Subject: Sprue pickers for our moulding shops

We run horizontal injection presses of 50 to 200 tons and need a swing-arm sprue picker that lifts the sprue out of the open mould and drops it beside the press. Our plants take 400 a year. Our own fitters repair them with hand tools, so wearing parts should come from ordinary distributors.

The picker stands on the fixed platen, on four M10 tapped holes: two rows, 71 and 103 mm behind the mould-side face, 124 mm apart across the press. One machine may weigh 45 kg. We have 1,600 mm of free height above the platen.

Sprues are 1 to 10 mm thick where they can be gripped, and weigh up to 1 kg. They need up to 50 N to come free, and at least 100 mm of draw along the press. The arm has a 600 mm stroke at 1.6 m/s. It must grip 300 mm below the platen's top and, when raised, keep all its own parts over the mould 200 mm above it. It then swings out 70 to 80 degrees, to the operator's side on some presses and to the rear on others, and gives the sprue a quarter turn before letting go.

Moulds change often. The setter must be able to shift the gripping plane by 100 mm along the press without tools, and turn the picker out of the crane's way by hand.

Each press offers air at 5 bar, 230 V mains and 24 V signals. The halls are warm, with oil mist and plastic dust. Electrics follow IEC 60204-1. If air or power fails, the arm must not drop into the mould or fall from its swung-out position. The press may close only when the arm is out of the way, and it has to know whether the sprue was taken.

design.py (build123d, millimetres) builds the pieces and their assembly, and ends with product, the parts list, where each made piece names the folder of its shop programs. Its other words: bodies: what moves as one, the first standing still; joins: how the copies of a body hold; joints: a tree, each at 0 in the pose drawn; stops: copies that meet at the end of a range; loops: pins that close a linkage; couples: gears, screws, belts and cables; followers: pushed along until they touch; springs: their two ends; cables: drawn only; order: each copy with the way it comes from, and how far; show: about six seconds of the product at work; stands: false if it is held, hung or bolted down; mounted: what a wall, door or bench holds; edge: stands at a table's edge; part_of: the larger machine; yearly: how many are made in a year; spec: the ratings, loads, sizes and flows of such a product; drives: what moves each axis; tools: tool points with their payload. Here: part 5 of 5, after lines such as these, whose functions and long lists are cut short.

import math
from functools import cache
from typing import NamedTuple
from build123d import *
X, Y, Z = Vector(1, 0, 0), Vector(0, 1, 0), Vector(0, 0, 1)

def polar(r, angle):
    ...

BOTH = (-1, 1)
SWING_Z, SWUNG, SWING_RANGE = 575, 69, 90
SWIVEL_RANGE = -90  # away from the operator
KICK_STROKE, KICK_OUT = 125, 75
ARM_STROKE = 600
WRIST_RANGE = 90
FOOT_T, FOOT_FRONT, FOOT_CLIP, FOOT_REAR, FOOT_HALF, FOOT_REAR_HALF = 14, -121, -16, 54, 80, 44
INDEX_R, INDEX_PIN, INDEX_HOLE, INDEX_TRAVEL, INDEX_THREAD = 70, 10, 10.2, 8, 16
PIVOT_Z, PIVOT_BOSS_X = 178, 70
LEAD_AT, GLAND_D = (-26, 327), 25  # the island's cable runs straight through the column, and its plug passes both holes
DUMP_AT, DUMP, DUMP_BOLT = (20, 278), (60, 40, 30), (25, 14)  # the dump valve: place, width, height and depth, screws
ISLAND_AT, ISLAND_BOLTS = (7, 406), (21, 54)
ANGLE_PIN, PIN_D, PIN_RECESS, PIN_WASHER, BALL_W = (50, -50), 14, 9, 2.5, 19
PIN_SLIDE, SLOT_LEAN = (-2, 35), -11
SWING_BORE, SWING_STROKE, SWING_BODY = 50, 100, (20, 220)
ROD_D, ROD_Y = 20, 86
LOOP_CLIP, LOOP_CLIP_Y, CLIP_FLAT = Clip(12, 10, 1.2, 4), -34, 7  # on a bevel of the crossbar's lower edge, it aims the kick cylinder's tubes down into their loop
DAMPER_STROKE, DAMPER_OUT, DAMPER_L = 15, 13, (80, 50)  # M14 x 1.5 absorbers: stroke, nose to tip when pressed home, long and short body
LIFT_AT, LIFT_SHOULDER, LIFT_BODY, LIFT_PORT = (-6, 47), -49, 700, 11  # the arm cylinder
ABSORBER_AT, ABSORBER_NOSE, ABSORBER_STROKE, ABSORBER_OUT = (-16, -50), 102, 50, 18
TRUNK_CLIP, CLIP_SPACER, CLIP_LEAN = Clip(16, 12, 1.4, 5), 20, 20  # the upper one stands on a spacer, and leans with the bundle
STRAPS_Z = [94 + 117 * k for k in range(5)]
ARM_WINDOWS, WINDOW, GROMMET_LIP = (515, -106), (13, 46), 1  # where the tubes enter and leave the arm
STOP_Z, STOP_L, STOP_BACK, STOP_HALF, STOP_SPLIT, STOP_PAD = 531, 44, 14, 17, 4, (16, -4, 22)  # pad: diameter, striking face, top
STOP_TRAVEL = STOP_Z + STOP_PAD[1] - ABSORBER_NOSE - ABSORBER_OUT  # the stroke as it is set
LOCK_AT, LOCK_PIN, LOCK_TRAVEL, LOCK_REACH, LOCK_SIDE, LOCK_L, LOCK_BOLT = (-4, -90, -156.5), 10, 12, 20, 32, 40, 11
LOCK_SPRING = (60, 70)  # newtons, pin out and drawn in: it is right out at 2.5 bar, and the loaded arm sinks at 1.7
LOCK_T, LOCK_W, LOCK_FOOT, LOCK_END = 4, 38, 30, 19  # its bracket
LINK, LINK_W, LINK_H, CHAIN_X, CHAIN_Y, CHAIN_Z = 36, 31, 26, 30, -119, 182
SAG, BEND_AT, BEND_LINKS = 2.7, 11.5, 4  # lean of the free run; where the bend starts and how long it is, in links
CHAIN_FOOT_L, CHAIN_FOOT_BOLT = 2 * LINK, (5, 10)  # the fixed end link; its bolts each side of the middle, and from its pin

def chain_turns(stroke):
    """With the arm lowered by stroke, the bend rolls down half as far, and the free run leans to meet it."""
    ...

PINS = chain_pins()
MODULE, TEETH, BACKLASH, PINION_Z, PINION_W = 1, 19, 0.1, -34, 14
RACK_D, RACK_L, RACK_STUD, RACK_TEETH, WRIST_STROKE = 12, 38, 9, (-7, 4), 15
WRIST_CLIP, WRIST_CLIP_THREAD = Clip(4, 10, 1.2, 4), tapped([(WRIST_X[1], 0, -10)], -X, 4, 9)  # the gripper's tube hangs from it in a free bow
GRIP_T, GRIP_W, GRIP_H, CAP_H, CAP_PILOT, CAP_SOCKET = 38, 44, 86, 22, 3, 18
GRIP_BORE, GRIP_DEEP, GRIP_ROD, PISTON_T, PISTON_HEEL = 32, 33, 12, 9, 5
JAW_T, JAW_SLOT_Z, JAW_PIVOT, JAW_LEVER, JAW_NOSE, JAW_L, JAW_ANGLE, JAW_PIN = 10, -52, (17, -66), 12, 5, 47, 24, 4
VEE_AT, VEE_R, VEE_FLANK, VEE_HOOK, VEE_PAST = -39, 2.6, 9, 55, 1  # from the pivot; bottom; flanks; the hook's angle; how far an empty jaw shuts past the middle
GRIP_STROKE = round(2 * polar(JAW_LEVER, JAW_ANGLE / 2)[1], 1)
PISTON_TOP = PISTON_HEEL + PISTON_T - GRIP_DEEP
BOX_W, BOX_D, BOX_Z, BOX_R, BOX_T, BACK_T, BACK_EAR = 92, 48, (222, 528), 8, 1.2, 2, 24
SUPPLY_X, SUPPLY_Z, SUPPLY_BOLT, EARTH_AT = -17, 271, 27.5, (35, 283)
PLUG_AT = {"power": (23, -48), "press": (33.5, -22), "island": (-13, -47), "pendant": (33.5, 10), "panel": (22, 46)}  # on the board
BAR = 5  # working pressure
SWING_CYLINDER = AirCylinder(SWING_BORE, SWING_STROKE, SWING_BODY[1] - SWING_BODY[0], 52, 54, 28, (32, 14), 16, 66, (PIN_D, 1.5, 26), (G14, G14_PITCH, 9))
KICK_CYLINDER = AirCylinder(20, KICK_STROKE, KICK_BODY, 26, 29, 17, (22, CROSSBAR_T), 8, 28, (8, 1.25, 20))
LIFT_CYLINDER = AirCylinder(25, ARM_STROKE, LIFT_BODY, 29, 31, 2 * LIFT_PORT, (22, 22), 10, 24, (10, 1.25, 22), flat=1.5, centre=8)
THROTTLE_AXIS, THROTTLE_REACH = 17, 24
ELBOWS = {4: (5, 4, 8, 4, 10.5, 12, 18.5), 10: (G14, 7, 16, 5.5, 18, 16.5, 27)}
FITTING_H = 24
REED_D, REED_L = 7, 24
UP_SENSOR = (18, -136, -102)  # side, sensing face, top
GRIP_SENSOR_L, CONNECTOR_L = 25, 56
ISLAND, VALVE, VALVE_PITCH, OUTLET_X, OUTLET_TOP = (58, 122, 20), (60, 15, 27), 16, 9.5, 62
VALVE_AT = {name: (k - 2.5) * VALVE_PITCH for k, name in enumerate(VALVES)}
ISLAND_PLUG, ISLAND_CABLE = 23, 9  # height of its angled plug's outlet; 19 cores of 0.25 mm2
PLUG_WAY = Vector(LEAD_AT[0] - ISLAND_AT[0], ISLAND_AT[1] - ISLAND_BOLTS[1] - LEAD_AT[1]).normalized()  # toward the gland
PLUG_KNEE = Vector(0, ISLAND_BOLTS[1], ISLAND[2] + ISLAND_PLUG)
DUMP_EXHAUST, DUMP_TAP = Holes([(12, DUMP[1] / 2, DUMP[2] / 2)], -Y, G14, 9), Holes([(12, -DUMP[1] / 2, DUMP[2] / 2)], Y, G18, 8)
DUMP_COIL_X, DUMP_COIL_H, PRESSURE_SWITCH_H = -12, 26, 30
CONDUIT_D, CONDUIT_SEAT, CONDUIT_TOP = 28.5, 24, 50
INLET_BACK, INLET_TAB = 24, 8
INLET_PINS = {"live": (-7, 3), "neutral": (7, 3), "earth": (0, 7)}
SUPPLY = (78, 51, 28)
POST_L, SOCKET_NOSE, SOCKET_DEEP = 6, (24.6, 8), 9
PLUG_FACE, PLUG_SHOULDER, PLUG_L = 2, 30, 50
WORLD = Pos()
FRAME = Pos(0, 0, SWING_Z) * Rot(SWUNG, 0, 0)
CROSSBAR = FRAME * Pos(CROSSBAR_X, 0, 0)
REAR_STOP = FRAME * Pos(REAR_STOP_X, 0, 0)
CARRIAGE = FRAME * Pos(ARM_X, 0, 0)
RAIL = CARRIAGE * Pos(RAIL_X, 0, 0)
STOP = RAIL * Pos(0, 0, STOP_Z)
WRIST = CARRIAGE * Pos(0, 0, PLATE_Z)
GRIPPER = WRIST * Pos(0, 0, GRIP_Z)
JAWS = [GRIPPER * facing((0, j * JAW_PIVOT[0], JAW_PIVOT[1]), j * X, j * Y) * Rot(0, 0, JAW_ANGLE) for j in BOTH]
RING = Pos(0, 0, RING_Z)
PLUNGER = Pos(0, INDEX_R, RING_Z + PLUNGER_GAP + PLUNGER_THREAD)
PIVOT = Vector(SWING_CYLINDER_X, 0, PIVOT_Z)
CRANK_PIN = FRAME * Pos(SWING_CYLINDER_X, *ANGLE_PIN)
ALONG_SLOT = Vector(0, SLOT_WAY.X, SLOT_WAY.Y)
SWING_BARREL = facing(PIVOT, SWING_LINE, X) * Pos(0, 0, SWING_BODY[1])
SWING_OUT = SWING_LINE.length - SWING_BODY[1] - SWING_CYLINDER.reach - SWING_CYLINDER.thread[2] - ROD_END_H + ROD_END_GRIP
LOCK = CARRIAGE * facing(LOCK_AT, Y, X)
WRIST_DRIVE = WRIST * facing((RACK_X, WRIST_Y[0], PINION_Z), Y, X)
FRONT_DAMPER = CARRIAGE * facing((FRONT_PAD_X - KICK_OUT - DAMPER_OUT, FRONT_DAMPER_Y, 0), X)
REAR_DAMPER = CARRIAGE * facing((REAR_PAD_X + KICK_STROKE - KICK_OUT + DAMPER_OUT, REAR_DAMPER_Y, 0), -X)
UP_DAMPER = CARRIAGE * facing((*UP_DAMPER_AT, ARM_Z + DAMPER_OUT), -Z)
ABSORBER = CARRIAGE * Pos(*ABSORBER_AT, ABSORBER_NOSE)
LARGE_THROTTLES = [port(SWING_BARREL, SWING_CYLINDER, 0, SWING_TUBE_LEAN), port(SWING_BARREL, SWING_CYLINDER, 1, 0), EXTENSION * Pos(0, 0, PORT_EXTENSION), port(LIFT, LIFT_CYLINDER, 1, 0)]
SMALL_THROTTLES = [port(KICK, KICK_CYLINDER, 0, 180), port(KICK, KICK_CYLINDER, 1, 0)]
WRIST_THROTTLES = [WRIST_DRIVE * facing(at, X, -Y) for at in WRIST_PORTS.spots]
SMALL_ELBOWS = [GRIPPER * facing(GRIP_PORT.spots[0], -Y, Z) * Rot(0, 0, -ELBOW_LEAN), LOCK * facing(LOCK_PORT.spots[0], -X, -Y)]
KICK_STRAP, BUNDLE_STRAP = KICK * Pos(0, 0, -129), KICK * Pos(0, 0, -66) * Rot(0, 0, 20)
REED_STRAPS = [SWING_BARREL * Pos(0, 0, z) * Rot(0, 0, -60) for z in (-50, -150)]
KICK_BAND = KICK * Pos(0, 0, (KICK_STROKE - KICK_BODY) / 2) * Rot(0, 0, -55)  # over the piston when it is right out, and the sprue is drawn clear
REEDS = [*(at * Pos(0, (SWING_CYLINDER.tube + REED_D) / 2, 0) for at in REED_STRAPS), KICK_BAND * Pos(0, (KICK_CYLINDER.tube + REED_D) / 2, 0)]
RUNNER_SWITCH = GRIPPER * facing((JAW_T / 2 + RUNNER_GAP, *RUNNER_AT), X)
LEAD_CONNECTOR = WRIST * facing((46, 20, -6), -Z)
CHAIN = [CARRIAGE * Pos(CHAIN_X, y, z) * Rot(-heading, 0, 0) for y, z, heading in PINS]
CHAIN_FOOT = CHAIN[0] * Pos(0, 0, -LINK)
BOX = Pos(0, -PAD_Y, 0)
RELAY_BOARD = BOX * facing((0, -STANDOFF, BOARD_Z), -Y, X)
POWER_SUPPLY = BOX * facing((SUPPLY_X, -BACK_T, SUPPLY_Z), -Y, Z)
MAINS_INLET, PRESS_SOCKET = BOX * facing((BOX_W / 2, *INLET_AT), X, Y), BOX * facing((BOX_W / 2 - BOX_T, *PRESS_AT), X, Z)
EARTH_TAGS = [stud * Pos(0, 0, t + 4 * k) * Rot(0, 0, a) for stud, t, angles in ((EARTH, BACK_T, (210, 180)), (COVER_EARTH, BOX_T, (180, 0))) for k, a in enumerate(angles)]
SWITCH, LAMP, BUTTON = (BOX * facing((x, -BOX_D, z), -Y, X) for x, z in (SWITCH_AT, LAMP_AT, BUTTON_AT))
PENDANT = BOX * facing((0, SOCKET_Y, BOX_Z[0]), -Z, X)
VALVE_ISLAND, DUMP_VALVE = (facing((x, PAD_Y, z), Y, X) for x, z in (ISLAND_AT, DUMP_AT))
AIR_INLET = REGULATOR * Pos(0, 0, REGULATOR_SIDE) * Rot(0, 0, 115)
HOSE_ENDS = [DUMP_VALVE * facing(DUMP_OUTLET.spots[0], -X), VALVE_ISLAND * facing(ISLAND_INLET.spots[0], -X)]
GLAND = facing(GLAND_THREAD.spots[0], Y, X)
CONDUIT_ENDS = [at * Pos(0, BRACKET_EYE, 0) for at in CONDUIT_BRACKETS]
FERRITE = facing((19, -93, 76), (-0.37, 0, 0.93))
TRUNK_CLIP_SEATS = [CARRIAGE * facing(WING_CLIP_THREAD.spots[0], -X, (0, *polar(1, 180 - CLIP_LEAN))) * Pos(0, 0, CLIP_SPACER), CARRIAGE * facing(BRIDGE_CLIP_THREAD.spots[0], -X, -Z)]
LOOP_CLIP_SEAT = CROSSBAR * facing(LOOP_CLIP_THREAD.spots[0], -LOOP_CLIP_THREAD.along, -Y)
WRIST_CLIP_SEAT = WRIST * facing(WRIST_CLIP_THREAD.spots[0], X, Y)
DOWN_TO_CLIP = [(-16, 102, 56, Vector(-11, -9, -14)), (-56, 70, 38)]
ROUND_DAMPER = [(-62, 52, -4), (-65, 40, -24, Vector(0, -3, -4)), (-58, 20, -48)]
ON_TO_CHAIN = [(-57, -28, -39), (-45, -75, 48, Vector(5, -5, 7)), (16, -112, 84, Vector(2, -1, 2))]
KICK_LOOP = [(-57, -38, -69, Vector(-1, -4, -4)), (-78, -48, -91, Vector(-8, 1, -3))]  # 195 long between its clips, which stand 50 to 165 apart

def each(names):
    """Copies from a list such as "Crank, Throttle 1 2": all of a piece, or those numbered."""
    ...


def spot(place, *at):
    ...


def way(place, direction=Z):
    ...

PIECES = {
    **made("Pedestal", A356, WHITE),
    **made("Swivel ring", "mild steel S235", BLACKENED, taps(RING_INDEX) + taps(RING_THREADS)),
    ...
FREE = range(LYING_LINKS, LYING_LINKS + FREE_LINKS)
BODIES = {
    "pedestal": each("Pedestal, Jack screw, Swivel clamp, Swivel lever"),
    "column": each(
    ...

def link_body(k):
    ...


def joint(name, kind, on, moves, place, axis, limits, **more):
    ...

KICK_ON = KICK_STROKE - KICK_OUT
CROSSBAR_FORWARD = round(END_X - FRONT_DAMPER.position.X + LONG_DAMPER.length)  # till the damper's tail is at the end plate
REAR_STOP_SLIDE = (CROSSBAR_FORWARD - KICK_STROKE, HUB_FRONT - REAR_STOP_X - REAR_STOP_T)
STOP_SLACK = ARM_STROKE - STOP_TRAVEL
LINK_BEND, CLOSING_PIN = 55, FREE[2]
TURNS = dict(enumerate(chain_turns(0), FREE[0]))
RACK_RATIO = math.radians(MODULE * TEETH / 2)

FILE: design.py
JOINTS = [
    joint("swivel", "hinge", "pedestal", "column", RING, Z, (SWIVEL_RANGE, 0), after={"index": INDEX_TRAVEL}, holds_by=each("Swivel clamp, Spigot")),
    joint("index", "slide", "column", "index pin", PLUNGER, Z, (0, INDEX_TRAVEL)),
    # with the angle pin moved to the crank's other slot, the frame swings as far to the other side
    joint("swing", "hinge", "column", "frame", FRAME, X, (-SWUNG, SWING_RANGE - SWUNG), after={"angle setting": 0}),
    joint("angle setting", "slide", "frame", "angle pin", CRANK_PIN, ALONG_SLOT, PIN_SLIDE, after={"swing": 10 - SWUNG}, holds_by=each("Angle pin, Crank")),
    joint("swing barrel", "hinge", "column", "swing barrel", Pos(PIVOT), X, (-7, 24)),
    joint("swing rod", "slide", "swing barrel", "swing rod", SWING_BARREL, Z, (-SWING_OUT, SWING_STROKE - SWING_OUT)),
    joint("kick setting", "slide", "frame", "crossbar", CROSSBAR * Pos(0, ROD_Y, 0), X, (CROSSBAR_FORWARD, KICK_ON), holds_by=each("Crossbar, Kick rod 2")),
    joint("rear stop setting", "slide", "frame", "rear stop", REAR_STOP * Pos(0, -ROD_Y, 0), X, REAR_STOP_SLIDE, after={"kick setting": CROSSBAR_FORWARD, "kick": -KICK_OUT}, holds_by=each("Rear stop, Kick rod 1")),
    joint("kick", "slide", "crossbar", "carriage", CARRIAGE, X, (-KICK_OUT, KICK_ON)),
    joint("front damper", "slide", "crossbar", "front damper rod", FRONT_DAMPER, Z, (-DAMPER_STROKE, 0)),
    joint("rear damper", "slide", "rear stop", "rear damper rod", REAR_DAMPER, Z, (-DAMPER_STROKE, 0)),
    joint("up damper", "slide", "carriage", "up damper rod", UP_DAMPER, Z, (0, DAMPER_STROKE)),
    joint("absorber", "slide", "carriage", "absorber rod", ABSORBER, Z, (-ABSORBER_STROKE, 0)),
    joint("lock", "slide", "carriage", "lock pin", LOCK, -Z, (0, LOCK_TRAVEL)),
    joint("arm", "slide", "carriage", "arm", RAIL, Z, (-ARM_STROKE, 0), after={"lock": LOCK_TRAVEL, "stroke setting": STOP_SLACK}),
    joint("stroke setting", "slide", "arm", "arm stop", STOP, Z, (-STOP_TRAVEL, STOP_SLACK + STOP_L + 15), comes_out=True, holds_by=each("Stop jaw, Rail")),
    joint("wrist", "hinge", "arm", "gripper", WRIST * Pos(0, 0, PINION_Z), Z, (0, WRIST_RANGE)),
    joint("rack", "slide", "arm", "rack", WRIST_DRIVE, Z, (0, WRIST_STROKE)),
    joint("grip", "slide", "gripper", "gripper piston", GRIPPER, Z, (0, GRIP_STROKE)),
    *(joint(name, "hinge", "gripper", name, at, Z, (-JAW_ANGLE - 0.1, 0.1)) for name, at in zip(("near jaw", "far jaw"), JAWS)),
    *(joint(f"pin {k + 1}", "hinge", link_body(k - 1), link_body(k), CHAIN[k], -X, (-TURNS[k] - 1, LINK_BEND - TURNS[k]), limp=True) for k in range(FREE[0], CLOSING_PIN)),
    *(joint(f"pin {k + 1}", "hinge", link_body(k), link_body(k - 1), CHAIN[k], X, (-TURNS[k] - 1, LINK_BEND - TURNS[k]), limp=True) for k in range(FREE[-1] + 1, CLOSING_PIN, -1)),
]
LOOPS = [
    {"between": ["swing rod", "angle pin"], "at": spot(CRANK_PIN), "axis": [1, 0, 0]},
    {"between": [link_body(CLOSING_PIN - 1), link_body(CLOSING_PIN)], "at": spot(CHAIN[CLOSING_PIN]), "axis": [1, 0, 0]},
    *({"between": ["gripper piston", name], "type": "slot", "at": spot(at, *polar(JAW_LEVER, 180 - JAW_ANGLE / 2)), "axis": [1, 0, 0], "along": way(GRIPPER, Y)} for name, at in zip(("near jaw", "far jaw"), JAWS)),
]
JOINS = [[*each(pair), how] for how, pairs in {
    "press": [
        "Spigot, Swivel ring", "Swivel stop pin, Swivel ring", "Front bearing inner, Swing shaft", "Rear bearing inner, Swing shaft", "Rear bearing outer, Column",
        "Upper bearing inner, Wrist shaft", "Lower bearing inner, Wrist shaft", "Upper bearing outer, Wrist housing", "Jaw pin 1, Gripper body", "Jaw pin 2, Gripper body",
        "Earth stud 1, Box back", "Earth stud 2, Box cover", "Cover nut 1, Box back", "Cover nut 2, Box back", *(f"Standoff {k}, Box back" for k in range(1, 5)),  # self-clinching
        # these bodies come staked on their stems, and swivel there on an O-ring
        *(f"{name} throttle banjo {k}, {name} throttle {k}" for name in ("Swing", "Kick", "Arm", "Wrist") for k in (1, 2)), *(f"Elbow {k}, Elbow stud {k}" for k in (1, 2)), "Inlet elbow, Inlet stud",
    ],
    "clamp": ["Crank, Swing shaft"],
    "snap": ["Mains switch, Box cover", "Mains inlet, Box cover", "Grommet, Box back", "Arm grommet 1, Arm", "Arm grommet 2, Arm", "Housing circlip, Column", "Front circlip, Swing shaft", "Rear circlip, Swing shaft", "Pivot circlip, Pivot stud", "Wrist circlip, Wrist housing"],
    "tie": [
        *(f"Switch band {k}, {held}" for k in (1, 2) for held in ("Swing cylinder", f"Reed switch {k}")), "Kick switch band, Kick cylinder", "Kick switch band, Reed switch 3",
        "Kick strap, Kick cylinder", "Bundle strap, Kick cylinder", *(f"Arm strap {k + 1}, Arm cylinder" for k in range(len(STRAPS_Z))),
    ],
}.items() for pair in pairs]


def put(names, place=None, direction=Z, travel=40):
    copies = [names] if names[0] == "@" else each(names)
    return {"put": copies, "from": way(place, direction), "travel": travel} if place is not None else {"put": copies}


def reach(names, *moves):
    return {"put": each(names), "path": [list(move) for move in moves]}


def tie(names):
    return {"put": each(names), "in_place": "tied"}


def group(name, place, direction, travel, *steps):
    """Built aside, then put in."""
    return [{"group": name, "steps": list(steps)}, put("@" + name, place, direction, travel)]


# Screws and threaded studs that have no lock nut, the kick cylinder's nose too, are set with medium thread locker.
ORDER = [
    put("Pedestal"),
    put("Jack screw", WORLD, Z, 60),
    *group("swivel", WORLD, Z, 60, put("Swivel ring"), put("Spigot", WORLD, Z, 70), put("Swivel stop pin", WORLD, Z), put("Index nut", WORLD, Z, 10), put("Index plunger, Index pin", WORLD, Z)),
    put("Keeper", WORLD, -Z, 100),
    put("Keeper screw", WORLD, -Z, 110),
    put("Swivel clamp, Swivel lever", WORLD, Y),
    put("Column", WORLD, Z, 60),
    reach("Flange screw 1 3", 30 * Z, -60 * Y),
    reach("Flange screw 2 4", 30 * Z, 60 * Y),
    put("Grease nipple", WORLD, Z, 10),
    *group("shaft", WORLD, -X, 220, put("Swing shaft"), put("Front bearing inner, Front bearing outer", WORLD, X, 200), put("Front circlip", WORLD, X, 190), put("Key 1", FRAME, -Z, 20)),
    put("Housing circlip", WORLD, -X, 80),
    put("Rear bearing inner, Rear bearing outer", WORLD, X, 90),
    put("Rear circlip", WORLD, X, 70),
    put("Key 2", FRAME, -Z, 20),
    *group("crank", WORLD, X, 70, put("Crank"), put("Angle pin", WORLD, -X, 60)),
    put("Pinch screw", FRAME, Y, 50),
    put("Pivot stud, Angle washer 1", WORLD, X, 50),
    put("Angle washer 2", WORLD, X, 50),
    *group(
        "swing cylinder", WORLD, X, 60, put("Swing cylinder, Swing piston"), put("Rod end nut", SWING_BARREL), put("Rod end, Rod end ball", SWING_BARREL), put("Swing throttle, Swing throttle banjo", SWING_BARREL, Y),
        put("Reed switch 1 2", REED_STRAPS[0], Y, 20), tie("Switch band"),
    ),
    put("Pivot circlip, Angle nut", WORLD, X),
    *group(
        "back plate", WORLD, -Y, 40, put("Box back"), put("Standoff, Earth stud 1", WORLD, Y, 20), put("Cover nut 1", WORLD, Z, 10), put("Cover nut 2", WORLD, -Z, 10), put("Grommet", WORLD, -Y, 20),
        put("Earth tag 1", WORLD, -Y), put("Earth nut 1", WORLD, -Y), put("Earth tag 2", WORLD, -Y), put("Earth nut 2", WORLD, -Y),
        put("Power supply, Relay board", WORLD, -Y), put("Supply screw", WORLD, Y, 20), put("Board screw", WORLD, -Y, 20),
    ),
    put("Box screw", WORLD, -Y),
    *group(
        "cover", WORLD, -Y, 60, put("Box cover"), put("Pendant socket", WORLD, -Z, 20), put("Socket screw", WORLD, Z, 10),
        put("Earth stud 2, Mains inlet", WORLD, X), put("Earth tag 3, Press socket", WORLD, -X), put("Earth nut 3", WORLD, -X, 20), put("Earth tag 4", WORLD, -X), put("Earth nut 4", WORLD, -X, 20),
        put("Jack post", WORLD, X, 10), put("Mains switch, Lamp, Lamp lens, Reset button", WORLD, -Y), put("Lamp nut, Button nut", WORLD, Y, 50),
    ),
    reach("Cover screw 1", -30 * Z, -80 * X),
    put("Cover screw 2", WORLD, Z, 120),
    put("Pendant plug", WORLD, -Z, 10),
    put("Plug screw", WORLD, -Z, 10),
    put("Ferrite", WORLD, -Y),
    put("Cable gland", WORLD, Y),
    put("Valve island, Valve coil", WORLD, Y),
    *group(
        "air supply", WORLD, Y, 40, put("Dump valve, Dump coil"), put("Silencer", WORLD, -Z, 10), put("Pressure switch", WORLD, Z, 10), put("Double nipple", WORLD, Y, 10),
        *group("regulator", WORLD, Y, 20, put("Filter regulator"), put("Filter bowl", WORLD, -Z, 10), put("Regulator knob", WORLD, Z, 10)),
    ),
    put("Island screw, Dump valve screw", WORLD, Y, 90),
    put("Gauge stem, Gauge, Gauge dial", WORLD, X, 20),
    put("Hose fitting", WORLD, -X),
    put("Inlet stud, Inlet elbow", WORLD, Y, 20),
    put("Conduit bracket 1", WORLD, Y),
    put("Conduit screw 1 2", WORLD, Y, 70),
    put("Conduit fitting 1", WORLD, Z),
    put("Conduit nut 1", WORLD, -Z, 20),
    *group("root", WORLD, -X, 70, put("Frame root"), put("Kick rod", WORLD, -X), put("Root screw", WORLD, X, 50)),
    put("Hub washer", WORLD, -X, 20),
    put("Shaft screw", WORLD, -X),
    put("Hub screw", FRAME),
    *group("rear stop", WORLD, -X, 500, put("Rear stop"), put("Rear damper, Rear damper rod, Rear damper cap", WORLD, -X, 60), put("Damper nut 3", WORLD, -X, 60), put("Clamp screw 3, Clamp lever 3", FRAME)),
    *group(
        "carriage", WORLD, -X, 420,
        put("Carriage"),
        put("Ball bush", WORLD, -X, 90),
        put("Bush screw 1 2 3 4, Kick adapter", WORLD, -X, 20),
        put("Bush screw 5 6 7 8", WORLD, X, 20),
        put("Absorber, Absorber rod, Absorber cap", FRAME, Z, 130),
        put("Absorber spacer", FRAME, Z, 110),
        put("Absorber nut", FRAME, Z, 100),
        put("Damper 2, Damper rod 2, Damper cap 2", FRAME, -Z),
        put("Damper nut 2", FRAME, -Z, 90),
        *group(
            "arm", WORLD, X, 90, put("Arm"), put("Arm grommet", WORLD, X, 10), put("Rail", WORLD, -X), put("Rail screw", WORLD, -X), put("Rail block, Block cap, Block nipple", FRAME, Z, 860),
            put("Arm stop", FRAME, -Y), put("Stop jaw", FRAME, Y), put("Stop screw", FRAME, -Y, 70),
        ),
        put("Block screw", WORLD, -X),
        put("Arm cylinder, Arm piston", FRAME, Z, 180),
        put("Nose nut", FRAME, -Z, 50),
        put("Port extension", WORLD, -X),
        put("Arm throttle, Arm throttle banjo", WORLD, -X),
        tie("Arm strap"),
        put("Rod nut", FRAME, -Z),
        put("Rod coupler", FRAME, -Z),
        put("Foot plate", FRAME, -Z),
        put("Foot screw, Coupler nut", FRAME, -Z),
    ),
    *group(
        "crossbar", WORLD, -X, 320, put("Crossbar"), put("Damper 1, Damper rod 1, Damper cap 1", WORLD, X, 70), put("Damper nut 1", WORLD, -X), put("Kick cylinder, Kick piston", WORLD, -X, 140), put("Kick nut", WORLD, X),
        put("Kick throttle, Kick throttle banjo, Clamp screw 1 2, Clamp lever 1 2", FRAME), put("Reed switch 3", KICK_BAND, Y, 20), tie("Kick strap, Bundle strap, Kick switch band"),
    ),
    put("End plate", WORLD, -X),
    put("End screw", WORLD, -X),
    put("Scale rail", FRAME, -Y),
    put("Side rail", FRAME, Y),
    put("Side screw 1 2 3 4", FRAME, -Y, 20),
    put("Side screw 5 6 7 8", FRAME, Y, 20),
    *group(
        "lock", FRAME, -Y, 30, put("Lock bracket"), put("Lock cylinder, Lock pin, Lock knob", FRAME, -Y), put("Lock screw, Arm switch", FRAME, Y, 30), put("Switch screw", FRAME, -Y), put("Elbow stud 2, Elbow 2", WORLD, -X),
    ),
    put("Lock bracket screw", FRAME, -Z, 20),
    *group(
        "wrist", FRAME, -Z, 40,
        put("Wrist housing"),
        *group("pinion", FRAME, -Z, 60, put("Wrist shaft"), put("Upper bearing inner, Upper bearing outer", FRAME, Z, 20), put("Lower bearing inner, Lower bearing outer", FRAME, -Z)),
        put("Wrist circlip", FRAME, -Z),
        *group("wrist drive", FRAME, -Y, 60, put("Wrist cylinder, Wrist piston"), put("Wrist rack", FRAME, Y, 20), put("Wrist throttle, Wrist throttle banjo", WORLD, X)),
        put("Wrist cylinder screw", FRAME, -Y, 50),
    ),
    put("Wrist screw", FRAME, -Z, 60),
    *group(
        "gripper", FRAME, -Z, 40,
        put("Gripper body"),
        *group("piston", FRAME, Z, 90, put("Gripper piston"), put("Piston seal", FRAME, Z), put("Rod seal", FRAME, -Z, 50)),
        put("Jaw 1", FRAME, -Y),
        put("Jaw 2", FRAME, Y),
        put("Jaw pin", WORLD, X),
        *group("runner switch", WORLD, X, 30, put("Switch holder"), put("Runner switch", WORLD, X), put("Runner switch nut 1", WORLD, -X), put("Runner switch nut 2", WORLD, X)),
        put("Holder screw", WORLD, X, 20),
        put("Jaw spring", FRAME),
        put("Gripper cap", FRAME),
        put("Cap screw", FRAME),
        put("Elbow stud 1, Elbow 1", FRAME, -Y),
    ),
    put("Gripper set screw", WORLD, -X, 20),
    put("Chain trough", FRAME, -Y),
    put("Trough screw", FRAME, -Y, 20),
    put("Chain guard", WORLD, X),
    *({"put": [link], "in_place": "opened"} for link in each("Chain foot, Chain link, Chain head")),
    put("Chain foot screw", FRAME, Y, 30),
    put("Chain foot nut", FRAME, -Y, 20),
    put("Chain head screw", WORLD, X),
    put("Conduit bracket 2", FRAME, Y),
    put("Conduit screw 3 4", FRAME, Y, 70),
    put("Conduit fitting 2", FRAME),
    put("Conduit nut 2", FRAME, -Z, 20),
    put("Clip spacer", WORLD, -X, 20),
    put("Trunk clip", WORLD, -X, 20),
    put("Spacer screw, Bridge screw", WORLD, -X),
    put("Loop clip", LOOP_CLIP_SEAT, Z, 20),
    put("Clip screw 1", LOOP_CLIP_SEAT, Z, 20),
    put("Wrist clip", WORLD, X, 20),
    put("Clip screw 2", WORLD, X, 20),
    put("Lead connector", WORLD, X),
    tie("Trunk tie, Branch tie, Loop tie"),
]


def cycle(*moves):
    pose, frames = dict.fromkeys(("swing", "angle setting", "kick", "arm", "lock", "wrist", "grip"), 0), []
    for seconds, move in moves:
        start = pose["arm"]
        pose.update(move)
        steps = round(abs(pose["arm"] - start) / 50)
        for step in range(1, steps + 1):
            stroke = -start - (pose["arm"] - start) * step / steps
            bend = FREE[0] + round(BEND_AT + BEND_LINKS / 2 - stroke / (2 * LINK))
            pins = {f"pin {k + 1}": round(turn - TURNS[k], 2) for k, turn in enumerate(chain_turns(stroke), FREE[0]) if k not in (CLOSING_PIN, bend - 1, bend + 1)}
            frames.append({"move": {**pose, "arm": -stroke, **pins}, "seconds": round(seconds / steps, 3), "steady": True})
        if not steps:
            frames.append({"move": dict(pose), "seconds": seconds})
    return frames


SHOW = cycle(
    (0.1, {"lock": LOCK_TRAVEL}),
    (0.7, {"swing": -SWUNG}),
    (0.6, {"arm": -400}),
    (0.3, {"kick": -KICK_OUT}),
    (0.2, {"grip": GRIP_STROKE}),
    (0.4, {"kick": KICK_ON}),
    (0.6, {"arm": 0}),
    (0.8, {"swing": 0, "wrist": WRIST_RANGE}),
    (0.5, {"arm": -250}),
    (0.3, {"grip": 0}),
    (0.5, {"arm": 0}),
    (0.5, {"wrist": 0, "kick": 0, "lock": 0}),
)


# ================================================================ tubes and cables
def via(body, place, *points):
    """Points of a way, in the coordinates of a place; a fourth entry is the direction there."""
    return [(body, Vector(spot(place, *p[:3])), Vector(way(place, p[3])).normalized() if p[3:] else None) for p in points]


def aimed(points):
    """Gives each point that has none the direction midway between those from the point before and to the point after."""
    near = lambda k: points[max(0, min(k, len(points) - 1))][1]
    unit_step = lambda a, b: (b - a).normalized() if (b - a).length else b - a
    return [(body, at, (unit_step(near(k - 1), at) + unit_step(at, near(k + 1))).normalized() if to is None else to) for k, (body, at, to) in enumerate(points)]


def lane(points, a, b):
    """The same way, moved aside within a bundle."""
    side, moved = X, []
    for body, at, to in aimed(points):
        side = (side - to * side.dot(to)).normalized()
        moved.append((body, at + side * a + to.cross(side) * b, to))
    return moved


def cable(d, finish, *points):
    return {"d": d, "finish": finish, "through": [[body, [round(v, 2) for v in at], [round(v, 4) for v in to]] for body, at, to in aimed(points)]}


def wire(d, finish, *points):
    """A cable laid in straight runs, and bent to just over three diameters at each inner point."""
    bends = []
    for (_, before, _), (body, at, _), (_, after, _) in zip(points, points[1:], points[2:]):
        into, out = (at - before).normalized(), (after - at).normalized()
        run = 3.2 * d * math.tan(math.radians(into.get_angle(out) / 2))
        bends += [(body, at - into * run, into), (body, at + out * run, out)]
    return cable(d, finish, points[0], *bends, points[-1])


def through_clip(body, seat, clip, heading):
    return via(body, seat, *((*(clip.eye + heading * j * clip.width / 2), heading) for j in BOTH))


def into_throttle(body, place):
    return via(body, place, (THROTTLE_REACH, 0, THROTTLE_AXIS, -X), (THROTTLE_REACH - 10, 0, THROTTLE_AXIS, -X))


def into_elbow(body, place, tube=4):
    axis, mouth = ELBOWS[tube][5:]
    return via(body, place, (mouth, 0, axis, -X), (mouth - 10, 0, axis, -X))


def from_valve(name, side):
    return via("column", VALVE_ISLAND, *((side * OUTLET_X, -VALVE_AT[name], z, Z) for z in (OUTLET_TOP - 10, OUTLET_TOP)))


def to_conduit(name, side):
    x, y = side * OUTLET_X, -VALVE_AT[name]
    return from_valve(name, side) + via("column", VALVE_ISLAND, (x + 6, y - 27, OUTLET_TOP + 27, -Y))


CONDUIT = [
    *via("column", CONDUIT_ENDS[0], (0, 0, CONDUIT_SEAT + 6, Z), (0, 0, CONDUIT_TOP + 10, Z)),
    *via("column", WORLD, (-32, 74, 755), (-62, -5, 888), (-130, -125, 908)),
    *via("carriage", WORLD, (-226, -182, 820)),
    *via("carriage", CONDUIT_ENDS[1], (0, 0, CONDUIT_TOP + 5, -Z), (0, 0, CONDUIT_SEAT + 6, -Z)),
]
TRUNK = aimed([
    *via("column", CONDUIT_ENDS[0], (0, 0, -12, Z)), *CONDUIT, *via("carriage", CONDUIT_ENDS[1], (0, 0, -6, -Z)), *via("carriage", CARRIAGE, *DOWN_TO_CLIP),
    *through_clip("carriage", TRUNK_CLIP_SEATS[0], TRUNK_CLIP, -Y), *via("carriage", CARRIAGE, *ROUND_DAMPER), *through_clip("carriage", TRUNK_CLIP_SEATS[1], TRUNK_CLIP, Y),
])
CONDUIT_LEFT, CONDUIT_SHIFT = len(CONDUIT) + 2, -4  # in the conduit the bundle lies to one side, and the arm's two tubes beside it


def in_trunk(a, b):
    """A place in the bundle, as it lies in the last clip: a toward the carriage, b up the arm."""
    return lane(TRUNK[::-1], a + CONDUIT_SHIFT, b)[::-1][:CONDUIT_LEFT] + lane(TRUNK[::-1], a, b)[::-1][CONDUIT_LEFT:]


def to_gripper(a, b):
    """On from the trunk, through the drag chain and its sleeve, down inside the arm and out at its foot."""
    chain = [p for k, at in enumerate(CHAIN) for p in via(link_body(k), at, (a, b, LINK / 2, Z))]
    return [
        *lane([TRUNK[-1], *via("carriage", CARRIAGE, *ON_TO_CHAIN)], a, b)[1:], *via("carriage", CHAIN_FOOT, (a, b, LINK - CHAIN_FOOT_L, Z)), *chain,
        *[(body, at + Vector(way(FRAME, Vector(a, -b, 0))), to) for body, at, to in aimed(SLEEVE)],
        *via("arm", CARRIAGE, (10 + a, -b, ARM_WINDOWS[0] + 2, -(X + 2 * Z).normalized()), (2.2 + 0.8 * a, -b, ARM_WINDOWS[0] - 28, -Z)),
        *via("arm", CARRIAGE, (2.2 + 0.8 * a, -b, ARM_WINDOWS[1] + 24, -Z), (24 + a, -b, ARM_WINDOWS[1] - 12 + a)),
    ]


SLEEVE = via("arm", CARRIAGE, (CHAIN_X, PINS[-1][0], PINS[-1][1] - LINK - 1, -Z), (33, -24, 630), (29, -17, 570), (22, -2, 540))
TO_CROSSBAR = [
    *via("carriage", CARRIAGE, *KICK_LOOP), *through_clip("crossbar", LOOP_CLIP_SEAT, LOOP_CLIP, Y),
    *via("crossbar", CROSSBAR, (-30, -19, 7)), *via("crossbar", BUNDLE_STRAP, (0, (KICK_CYLINDER.tube + LOOP_CLIP.d) / 2, 0, -Z)),
]
BLUE, DARK, GREEN, RUBBER = "#1238d8 plastic", "black plastic", "green plastic", "black rubber"
SENSOR_SOCKETS = [via("column", VALVE_ISLAND, (x, -ISLAND[1] / 2, 10, -Y)) for x in (-14, -7, 0, 7, 14)]
IN_BOX = lambda *points: via("column", BOX, *points)
FROM_INLET = lambda pin, rise: via("column", MAINS_INLET * Pos(*INLET_PINS[pin], 3 - INLET_BACK - INLET_TAB), (0, 3, 0), (0, rise, 0))  # by insulated flag receptacles
FROM_SWITCH = lambda x, y, out: via("column", SWITCH, (x, y, -26), (x, y, -26 - out))
UP_TO_ISLAND = lambda x, height: via("column", DUMP_VALVE, (x, -DUMP[1] / 2 - height, DUMP[2] / 2, -Y), (x, DUMP_AT[1] - ISLAND_AT[1] + ISLAND[1] / 2, DUMP[2] / 2, -Y))
TERMINAL = lambda k, rise: via("column", POWER_SUPPLY * Pos(SUPPLY[0] / 2 - 6, (2 - k) * 7.62, 13.4), (rise, 0, 0), (0, 0, 0))  # live, neutral, earth, 0 V, +24 V
INTO_TAG = lambda k, run: via("column", EARTH_TAGS[k] * Pos(18.3, 0, 2.5), (run, 0, 0), (0, 0, 0))
INTO_PLUG = lambda name, x=0: via("column", RELAY_BOARD, (PLUG_AT[name][0] + x, PLUG_AT[name][1], 14, Y))
INTO_PANEL_PLUG = lambda x, rise: via("column", RELAY_BOARD * Pos(*PLUG_AT["panel"], 10), (x, 0, rise), (x, 0, 0))

# Mains, 230 V 1 A: inlet with its fuse T 1 A in the live core, two-pole switch, power supply. Its cores are sleeved for double insulation, and never leave the box.
# Earth: from the inlet to the cover's stud, by a strap to the stud on the back plate, and from there to the supply. The supply's 0 V is bonded to it.
# Every lead from the cover to the back plate has a service loop: the cover comes 120 mm off before a plug must be drawn, and the earth strap is the last to go taut.
# 24 V 1.1 A: power supply to the relay board (fuse 1.1 A), which makes its own 5 V. Its high-side drivers work the eight valve solenoids and the dump coil (42 mA each) through the island cable.
# The swing-in, swing-out, kick, arm-up and runner switches plug into the island, and reach the board's inputs by the same cable; so does the pressure switch.
# All switches switch +24 V and all coils return to 0 V (IEC 60204-1): an earth fault reads as "not there", or shorts the supply and drops everything.
# Stop chain, in series: pressure switch (ahead of the dump valve), the pendant's stop button, the press's stop, its guard door with the fence's gate, and a relay that holds itself until the chain is broken.
# It feeds the drivers of the dump valve, the solenoids and the permit relays. Only the reset button pulls it in again; that moves nothing, for the air stays off until the start key.
# The press cable, 24 V only, takes the mould open, mould close and eject permits and the stop button's second contact, and brings back mould open, stop and door.
# Mould close runs through two contacts: the controller's, and that of a relay whose coil only the arm-up or the swing-out switch can feed.
# Air, 5 bar: hose, filter regulator, dump valve with soft start, valve island. Swing, kick, arm and wrist have meter-out throttles on both ports.
# No 5/2 valve has a shut position. The soft start fills one side of each cylinder before its first stroke, so the throttles have air to meter; a stop vents the island through the dump valve.
# The detented valves of swing, kick and wrist keep their side without power. The gripper's rests on "grip", and a check valve keeps the air in the jaws until the valve is switched or bled.
# The arm's valve rests on "up", and the lock taps the same supply: the loaded arm is borne from 1.7 bar, before the pin begins to draw at 2.5.
# On a stop the pin springs under the foot plate; lower down, the check valve in the up line holds the arm until its bleed button is pressed.
# A double check valve shuts both swing lines when the supply drops, so the frame neither falls nor topples. It is bled with the arm upright, before the angle pin is loosened.
CABLES = [
    cable(10, RUBBER, *via("pedestal", WORLD, (-13, 135, 6), (-26, 135, 128)), *via("column", WORLD, (-12, 142, 196)), *into_elbow("column", AIR_INLET, 10)),
    cable(10, RUBBER, *via("column", HOSE_ENDS[0], (0, 0, 8, Z), (0, 0, FITTING_H + 8, Z)), *via("column", WORLD, (-88, 70, 338, Z)), *via("column", HOSE_ENDS[1], (0, 0, FITTING_H + 4, -Z), (0, 0, 8, -Z))),
    cable(CONDUIT_D, DARK, *CONDUIT),
    cable(16, DARK, *SLEEVE[:3]),
    cable(8, BLUE, *from_valve("swing", 1), *via("column", WORLD, (42, 182, 392), (114, 178, 432), (148, 114, 432)), *into_throttle("swing barrel", LARGE_THROTTLES[0])),
    cable(8, DARK, *from_valve("swing", -1), *via("column", WORLD, (26, 152, 356), (78, 130, 322)), *via("swing barrel", SWING_BARREL, (-4, 58, -100)), *into_throttle("swing barrel", LARGE_THROTTLES[1])),
    cable(
        8, BLUE, *to_conduit("arm", -1), *in_trunk(11, 4.2)[:CONDUIT_LEFT], *via("carriage", CARRIAGE, (-11, 89, 51), (-33, 73, 44), (-42, 55, 58)),
        *via("carriage", CARRIAGE, *((LIFT_AT[0] - LIFT_CYLINDER.tube / 2 - 4, LIFT_AT[1], z, Z) for z in STRAPS_Z)), *into_throttle("carriage", LARGE_THROTTLES[3]),
    ),
    cable(8, DARK, *to_conduit("arm", 1), *in_trunk(11, -4.2)[:CONDUIT_LEFT], *via("carriage", CARRIAGE, (-4, 101, 50), (-42, 65, 23)), *into_throttle("carriage", LARGE_THROTTLES[2])),
    cable(6, BLUE, *to_conduit("kick", -1), *in_trunk(-3, -3.1), *lane(TO_CROSSBAR, -3, 0), *via("crossbar", KICK_STRAP, (0, 16.1, 0, -Z)), *into_throttle("crossbar", SMALL_THROTTLES[1])),
    cable(
        6, DARK, *to_conduit("kick", 1), *in_trunk(3, -3.1), *lane(TO_CROSSBAR, 3, 0),
        *via("crossbar", CROSSBAR, (-114, -16, 28), (-126, 3, 28), (-113, 20, 20), (-71, 6, 19)), *into_throttle("crossbar", SMALL_THROTTLES[0]),
    ),
    cable(4, BLUE, *to_conduit("wrist", -1), *in_trunk(-2, 5.7), *to_gripper(-2.3, 2.3), *via("arm", WRIST, (41, -22, 16)), *into_elbow("arm", WRIST_THROTTLES[0])),
    cable(4, BLUE, *to_conduit("wrist", 1), *in_trunk(2, 5.7), *to_gripper(2.3, 2.3), *via("arm", WRIST, (46, -42, 18)), *into_elbow("arm", WRIST_THROTTLES[1])),
    cable(
        4, BLUE, *to_conduit("grip", -1), *in_trunk(-2, 1.7), *to_gripper(-2.3, -2.3),
        *via("arm", WRIST, (35, -6, 14)), *through_clip("arm", WRIST_CLIP_SEAT, WRIST_CLIP, -Y), *via("arm", WRIST, (40, -19, -50, Vector(-1, -5, -9))), *into_elbow("gripper", SMALL_ELBOWS[0]),
    ),
    cable(4, BLUE, *to_conduit("lock", -1), *in_trunk(5.9, 1), *via("carriage", CARRIAGE, (-50, -32, -52), (-36, -72, -64), (-33, -95, -102)), *into_elbow("carriage", SMALL_ELBOWS[1])),
    cable(
        3, DARK, *SENSOR_SOCKETS[0], *in_trunk(2, 1.7), *to_gripper(2.3, -2.3), *via("arm", WRIST, (42, 14, 20)), *via("arm", LEAD_CONNECTOR, (0, 0, 0, Z), (0, 0, CONNECTOR_L, Z)),
        *via("arm", WRIST, (50, 54, -104)), *via("gripper", GRIPPER, (60, 40, -84)), *via("gripper", RUNNER_SWITCH, (0, 0, GRIP_SENSOR_L, -Z)),
    ),
    cable(3, DARK, *SENSOR_SOCKETS[1], *in_trunk(5, 4.3), *via("carriage", CARRIAGE, (-50, -32, -48), (-36, -74, -60), (-36, -80, -96), (LOCK_AT[0] - UP_SENSOR[0] / 2, LOCK_AT[1] + LOCK_T + UP_SENSOR[0] / 2, -110, X))),
    cable(3, DARK, *SENSOR_SOCKETS[2], *in_trunk(0, -6.5), *lane(TO_CROSSBAR, 0, -3.5), *via("crossbar", CROSSBAR, (-108, -10, 15), (-123, 2, 21), (-115, 20, 16)), *via("crossbar", REEDS[2], (0, 0, -REED_L / 2, Z))),
    *(cable(3, DARK, *SENSOR_SOCKETS[3 + k], *via("column", WORLD, (40 + 8 * k, 74, 486), (100, 118 + 6 * k, 452)), *via("swing barrel", REEDS[k], (0, 12, 60), (0, 0, REED_L / 2, -Z))) for k in (0, 1)),
    cable(3, DARK, *UP_TO_ISLAND(DUMP_COIL_X, DUMP_COIL_H)),
    cable(3, DARK, *UP_TO_ISLAND(DUMP_TAP.spots[0][0], PRESSURE_SWITCH_H)),
    cable(
        ISLAND_CABLE, DARK, *via("column", VALVE_ISLAND, (*(PLUG_KNEE + PLUG_WAY * 12), PLUG_WAY)), *via("column", GLAND, (0, 0, 16, -Z), (0, 0, -12, -Z)),
        *IN_BOX((LEAD_AT[0], BACK_T, LEAD_AT[1], -Y), (LEAD_AT[0] + 2, -26, LEAD_AT[1] + 28, Z)), *INTO_PLUG("island", -10),
    ),
    wire(6, "grey plastic", *via("column", PRESS_SOCKET, (0, 0, -SOCKET_DEEP), (0, 0, -40)), *IN_BOX((5, -38, 285), (-34, -33, 285), (-34, -33, 356), (34, -33, 356), (34, -24, 388)), *INTO_PLUG("press")),
    wire(3, "brown plastic", *FROM_INLET("live", 18), *IN_BOX((10, -44, 284), (10, -44, 480), (10, -12, 480)), *FROM_SWITCH(5.5, -10, 10)[::-1]),
    wire(3, "blue plastic", *FROM_INLET("neutral", 28), *IN_BOX((14, -44, 300), (14, -44, 480), (14, -8, 480)), *FROM_SWITCH(-5.5, -10, 14)[::-1]),
    wire(3, "brown plastic", *FROM_SWITCH(5.5, 0, 10), *IN_BOX((-16.5, -12, 520), (-42.5, -15, 520), (-42.5, -15, 330)), *TERMINAL(0, 10)),
    wire(3, "blue plastic", *FROM_SWITCH(-5.5, 0, 10), *IN_BOX((-27.5, -12, 515), (-42.5, -24, 515), (-42.5, -24, 320)), *TERMINAL(1, 16)),
    wire(2.3, GREEN, *FROM_INLET("earth", 14), *INTO_TAG(2, 9)),
    wire(2.3, GREEN, *INTO_TAG(3, 4)[::-1], *IN_BOX((42, -37, 336), (42, -37, 435), (42, -8, 435), (42, -8, 325)), *INTO_TAG(1, 8)),
    wire(2.3, GREEN, *INTO_TAG(0, 24)[::-1], *IN_BOX((-6, -9, 326)), *TERMINAL(2, 21)),
    wire(1.5, GREEN, *TERMINAL(3, 6)[::-1], *IN_BOX((SUPPLY_X + 11, -18, 320), (SUPPLY_X - 3, -20, 320)), *TERMINAL(2, 6)),
    *(cable(2, colour, *TERMINAL(k, 20)[::-1], *INTO_PLUG("power", x)) for k, x, colour in ((3, -2.5, DARK), (4, 2.5, "red plastic"))),

    *(
        wire(1.3, colour, *via("column", LAMP, (x, 0, -18), (x, 0, -24)), *IN_BOX((16 + x, -24, 516 + x), (2 - x, -32, 516 + x), (2 - x, -32, 425 - x), (19.5 + x, -32, 425 - x)), *INTO_PANEL_PLUG(x - 2.5, 12))
        for x, colour in ((-1.3, "red plastic"), (1.3, DARK))
    ),
    *(
        wire(1.3, DARK, *via("column", BUTTON, (x, 0, -18), (x, 0, -24)), *IN_BOX((37 + x, -24, 455), (37 + x, -16, 519), (24.5 + x, -42, 519)), *INTO_PANEL_PLUG(x + 2.5, 22))
        for x in (-1.3, 1.3)
    ),
    wire(5, "grey plastic", *via("column", PENDANT, (0, 0, -SOCKET_DEEP), (0, 0, -25)), *IN_BOX((-40, -41, 256), (-40, -41, 388), (34, -38, 388), (34, -24, 419)), *INTO_PLUG("pendant")),
    cable(5, RUBBER, *via("column", PENDANT, (0, 0, PLUG_L, Z)), *via("column", WORLD, (0, -91, 140)), *via("column", FERRITE, (0, 0, 28, -Z), (0, 0, 0, -Z)), *via("column", WORLD, (52, -93, 3))),
]

GRIP_FORCE = round(BAR / 10 * math.pi / 4 * (GRIP_BORE**2 - GRIP_ROD**2)) - 57  # less the spring: 44 N at each jaw's vee, whose hooks hold 60 N without friction
LOCK_FORCE = round(BAR / 10 * math.pi / 4 * (20**2 - LOCK_PIN**2))
SWING_LEVER = (SWING_Z - PIVOT_Z) * ANGLE_PIN[0] / math.hypot(ANGLE_PIN[0], SWING_Z - PIVOT_Z + ANGLE_PIN[0])  # the shortest, swung right out
GRIP_AIR = {"of": "air", "bar": BAR, "in": spot(SMALL_ELBOWS[0], 0, 0, -2), "out": spot(GRIPPER, 0, GRIP_BORE / 2 - 3, PISTON_HEEL / 2 - GRIP_DEEP), "bore": 2}
product = {
    "name": "Swing-arm sprue picker",
    "yearly": 400,
    "part_of": "injection moulding machine",
    "pieces": PIECES,
    "bodies": BODIES,
    "joins": JOINS,
    "joints": JOINTS,
    "loops": LOOPS,
    "couples": [{"follows": "rack", "drive": "wrist", "ratio": round(RACK_RATIO, 5), "between": each("Wrist rack, Wrist shaft")}],
    "followers": [
        {"joint": "front damper", "between": each("Damper cap 1, Carriage"), "toward": 1},
        {"joint": "rear damper", "between": each("Rear damper cap, Carriage"), "toward": 1},
        {"joint": "up damper", "between": each("Damper cap 2, Foot plate"), "toward": 1},
        {"joint": "absorber", "between": each("Absorber cap, Arm stop"), "toward": 1},
    ],
    "stops": [{"joint": "swivel", "at": at, "between": each("Swivel stop pin, Pedestal")} for at in (0, SWIVEL_RANGE)],
    "springs": [{"copy": "Jaw spring-1", "from": ["gripper piston", spot(GRIPPER, 0, 0, PISTON_TOP)], "to": ["gripper", spot(GRIPPER, 0, 0, -CAP_PILOT)]}],
    "drives": [
        {"joint": "swing", "by": each("Swing cylinder, Swing piston"), "rated": round(SWING_CYLINDER.force(True) * SWING_LEVER / 1000), "peak": round(SWING_CYLINDER.force() * SWING_LEVER / 1000), "speed": 150},
        {"joint": "kick", "by": each("Kick cylinder, Kick piston"), "rated": KICK_CYLINDER.force(True), "peak": KICK_CYLINDER.force(), "speed": 400},
        {"joint": "arm", "by": each("Arm cylinder, Arm piston"), "rated": LIFT_CYLINDER.force(True), "peak": LIFT_CYLINDER.force(), "speed": 1600},
        {"joint": "lock", "by": each("Lock cylinder, Lock pin"), "rated": LOCK_FORCE - LOCK_SPRING[1], "peak": LOCK_FORCE - LOCK_SPRING[0], "speed": 200},
        {"joint": "wrist", "by": each("Wrist cylinder, Wrist piston"), "rated": 1.2, "peak": 1.5, "speed": 300},
        {"joint": "grip", "by": each("Gripper body, Gripper piston"), "rated": GRIP_FORCE, "peak": GRIP_FORCE, "speed": 50},
    ],
    "tools": [{"on": "Gripper body-1", "at": spot(GRIPPER, 0, 0, JAW_PIVOT[1] + VEE_AT - 2), "payload_kg": 1}],
    "cables": CABLES,
    "order": ORDER,
    "show": SHOW,
    "stands": False,
    "mounted": each("Pedestal"),
    "edge": [-1, 0, -FOOT_FRONT + 5],
    "spec": {"grams": 35000, "volts": 230, "watts": 25, "flows": [GRIP_AIR]},
}
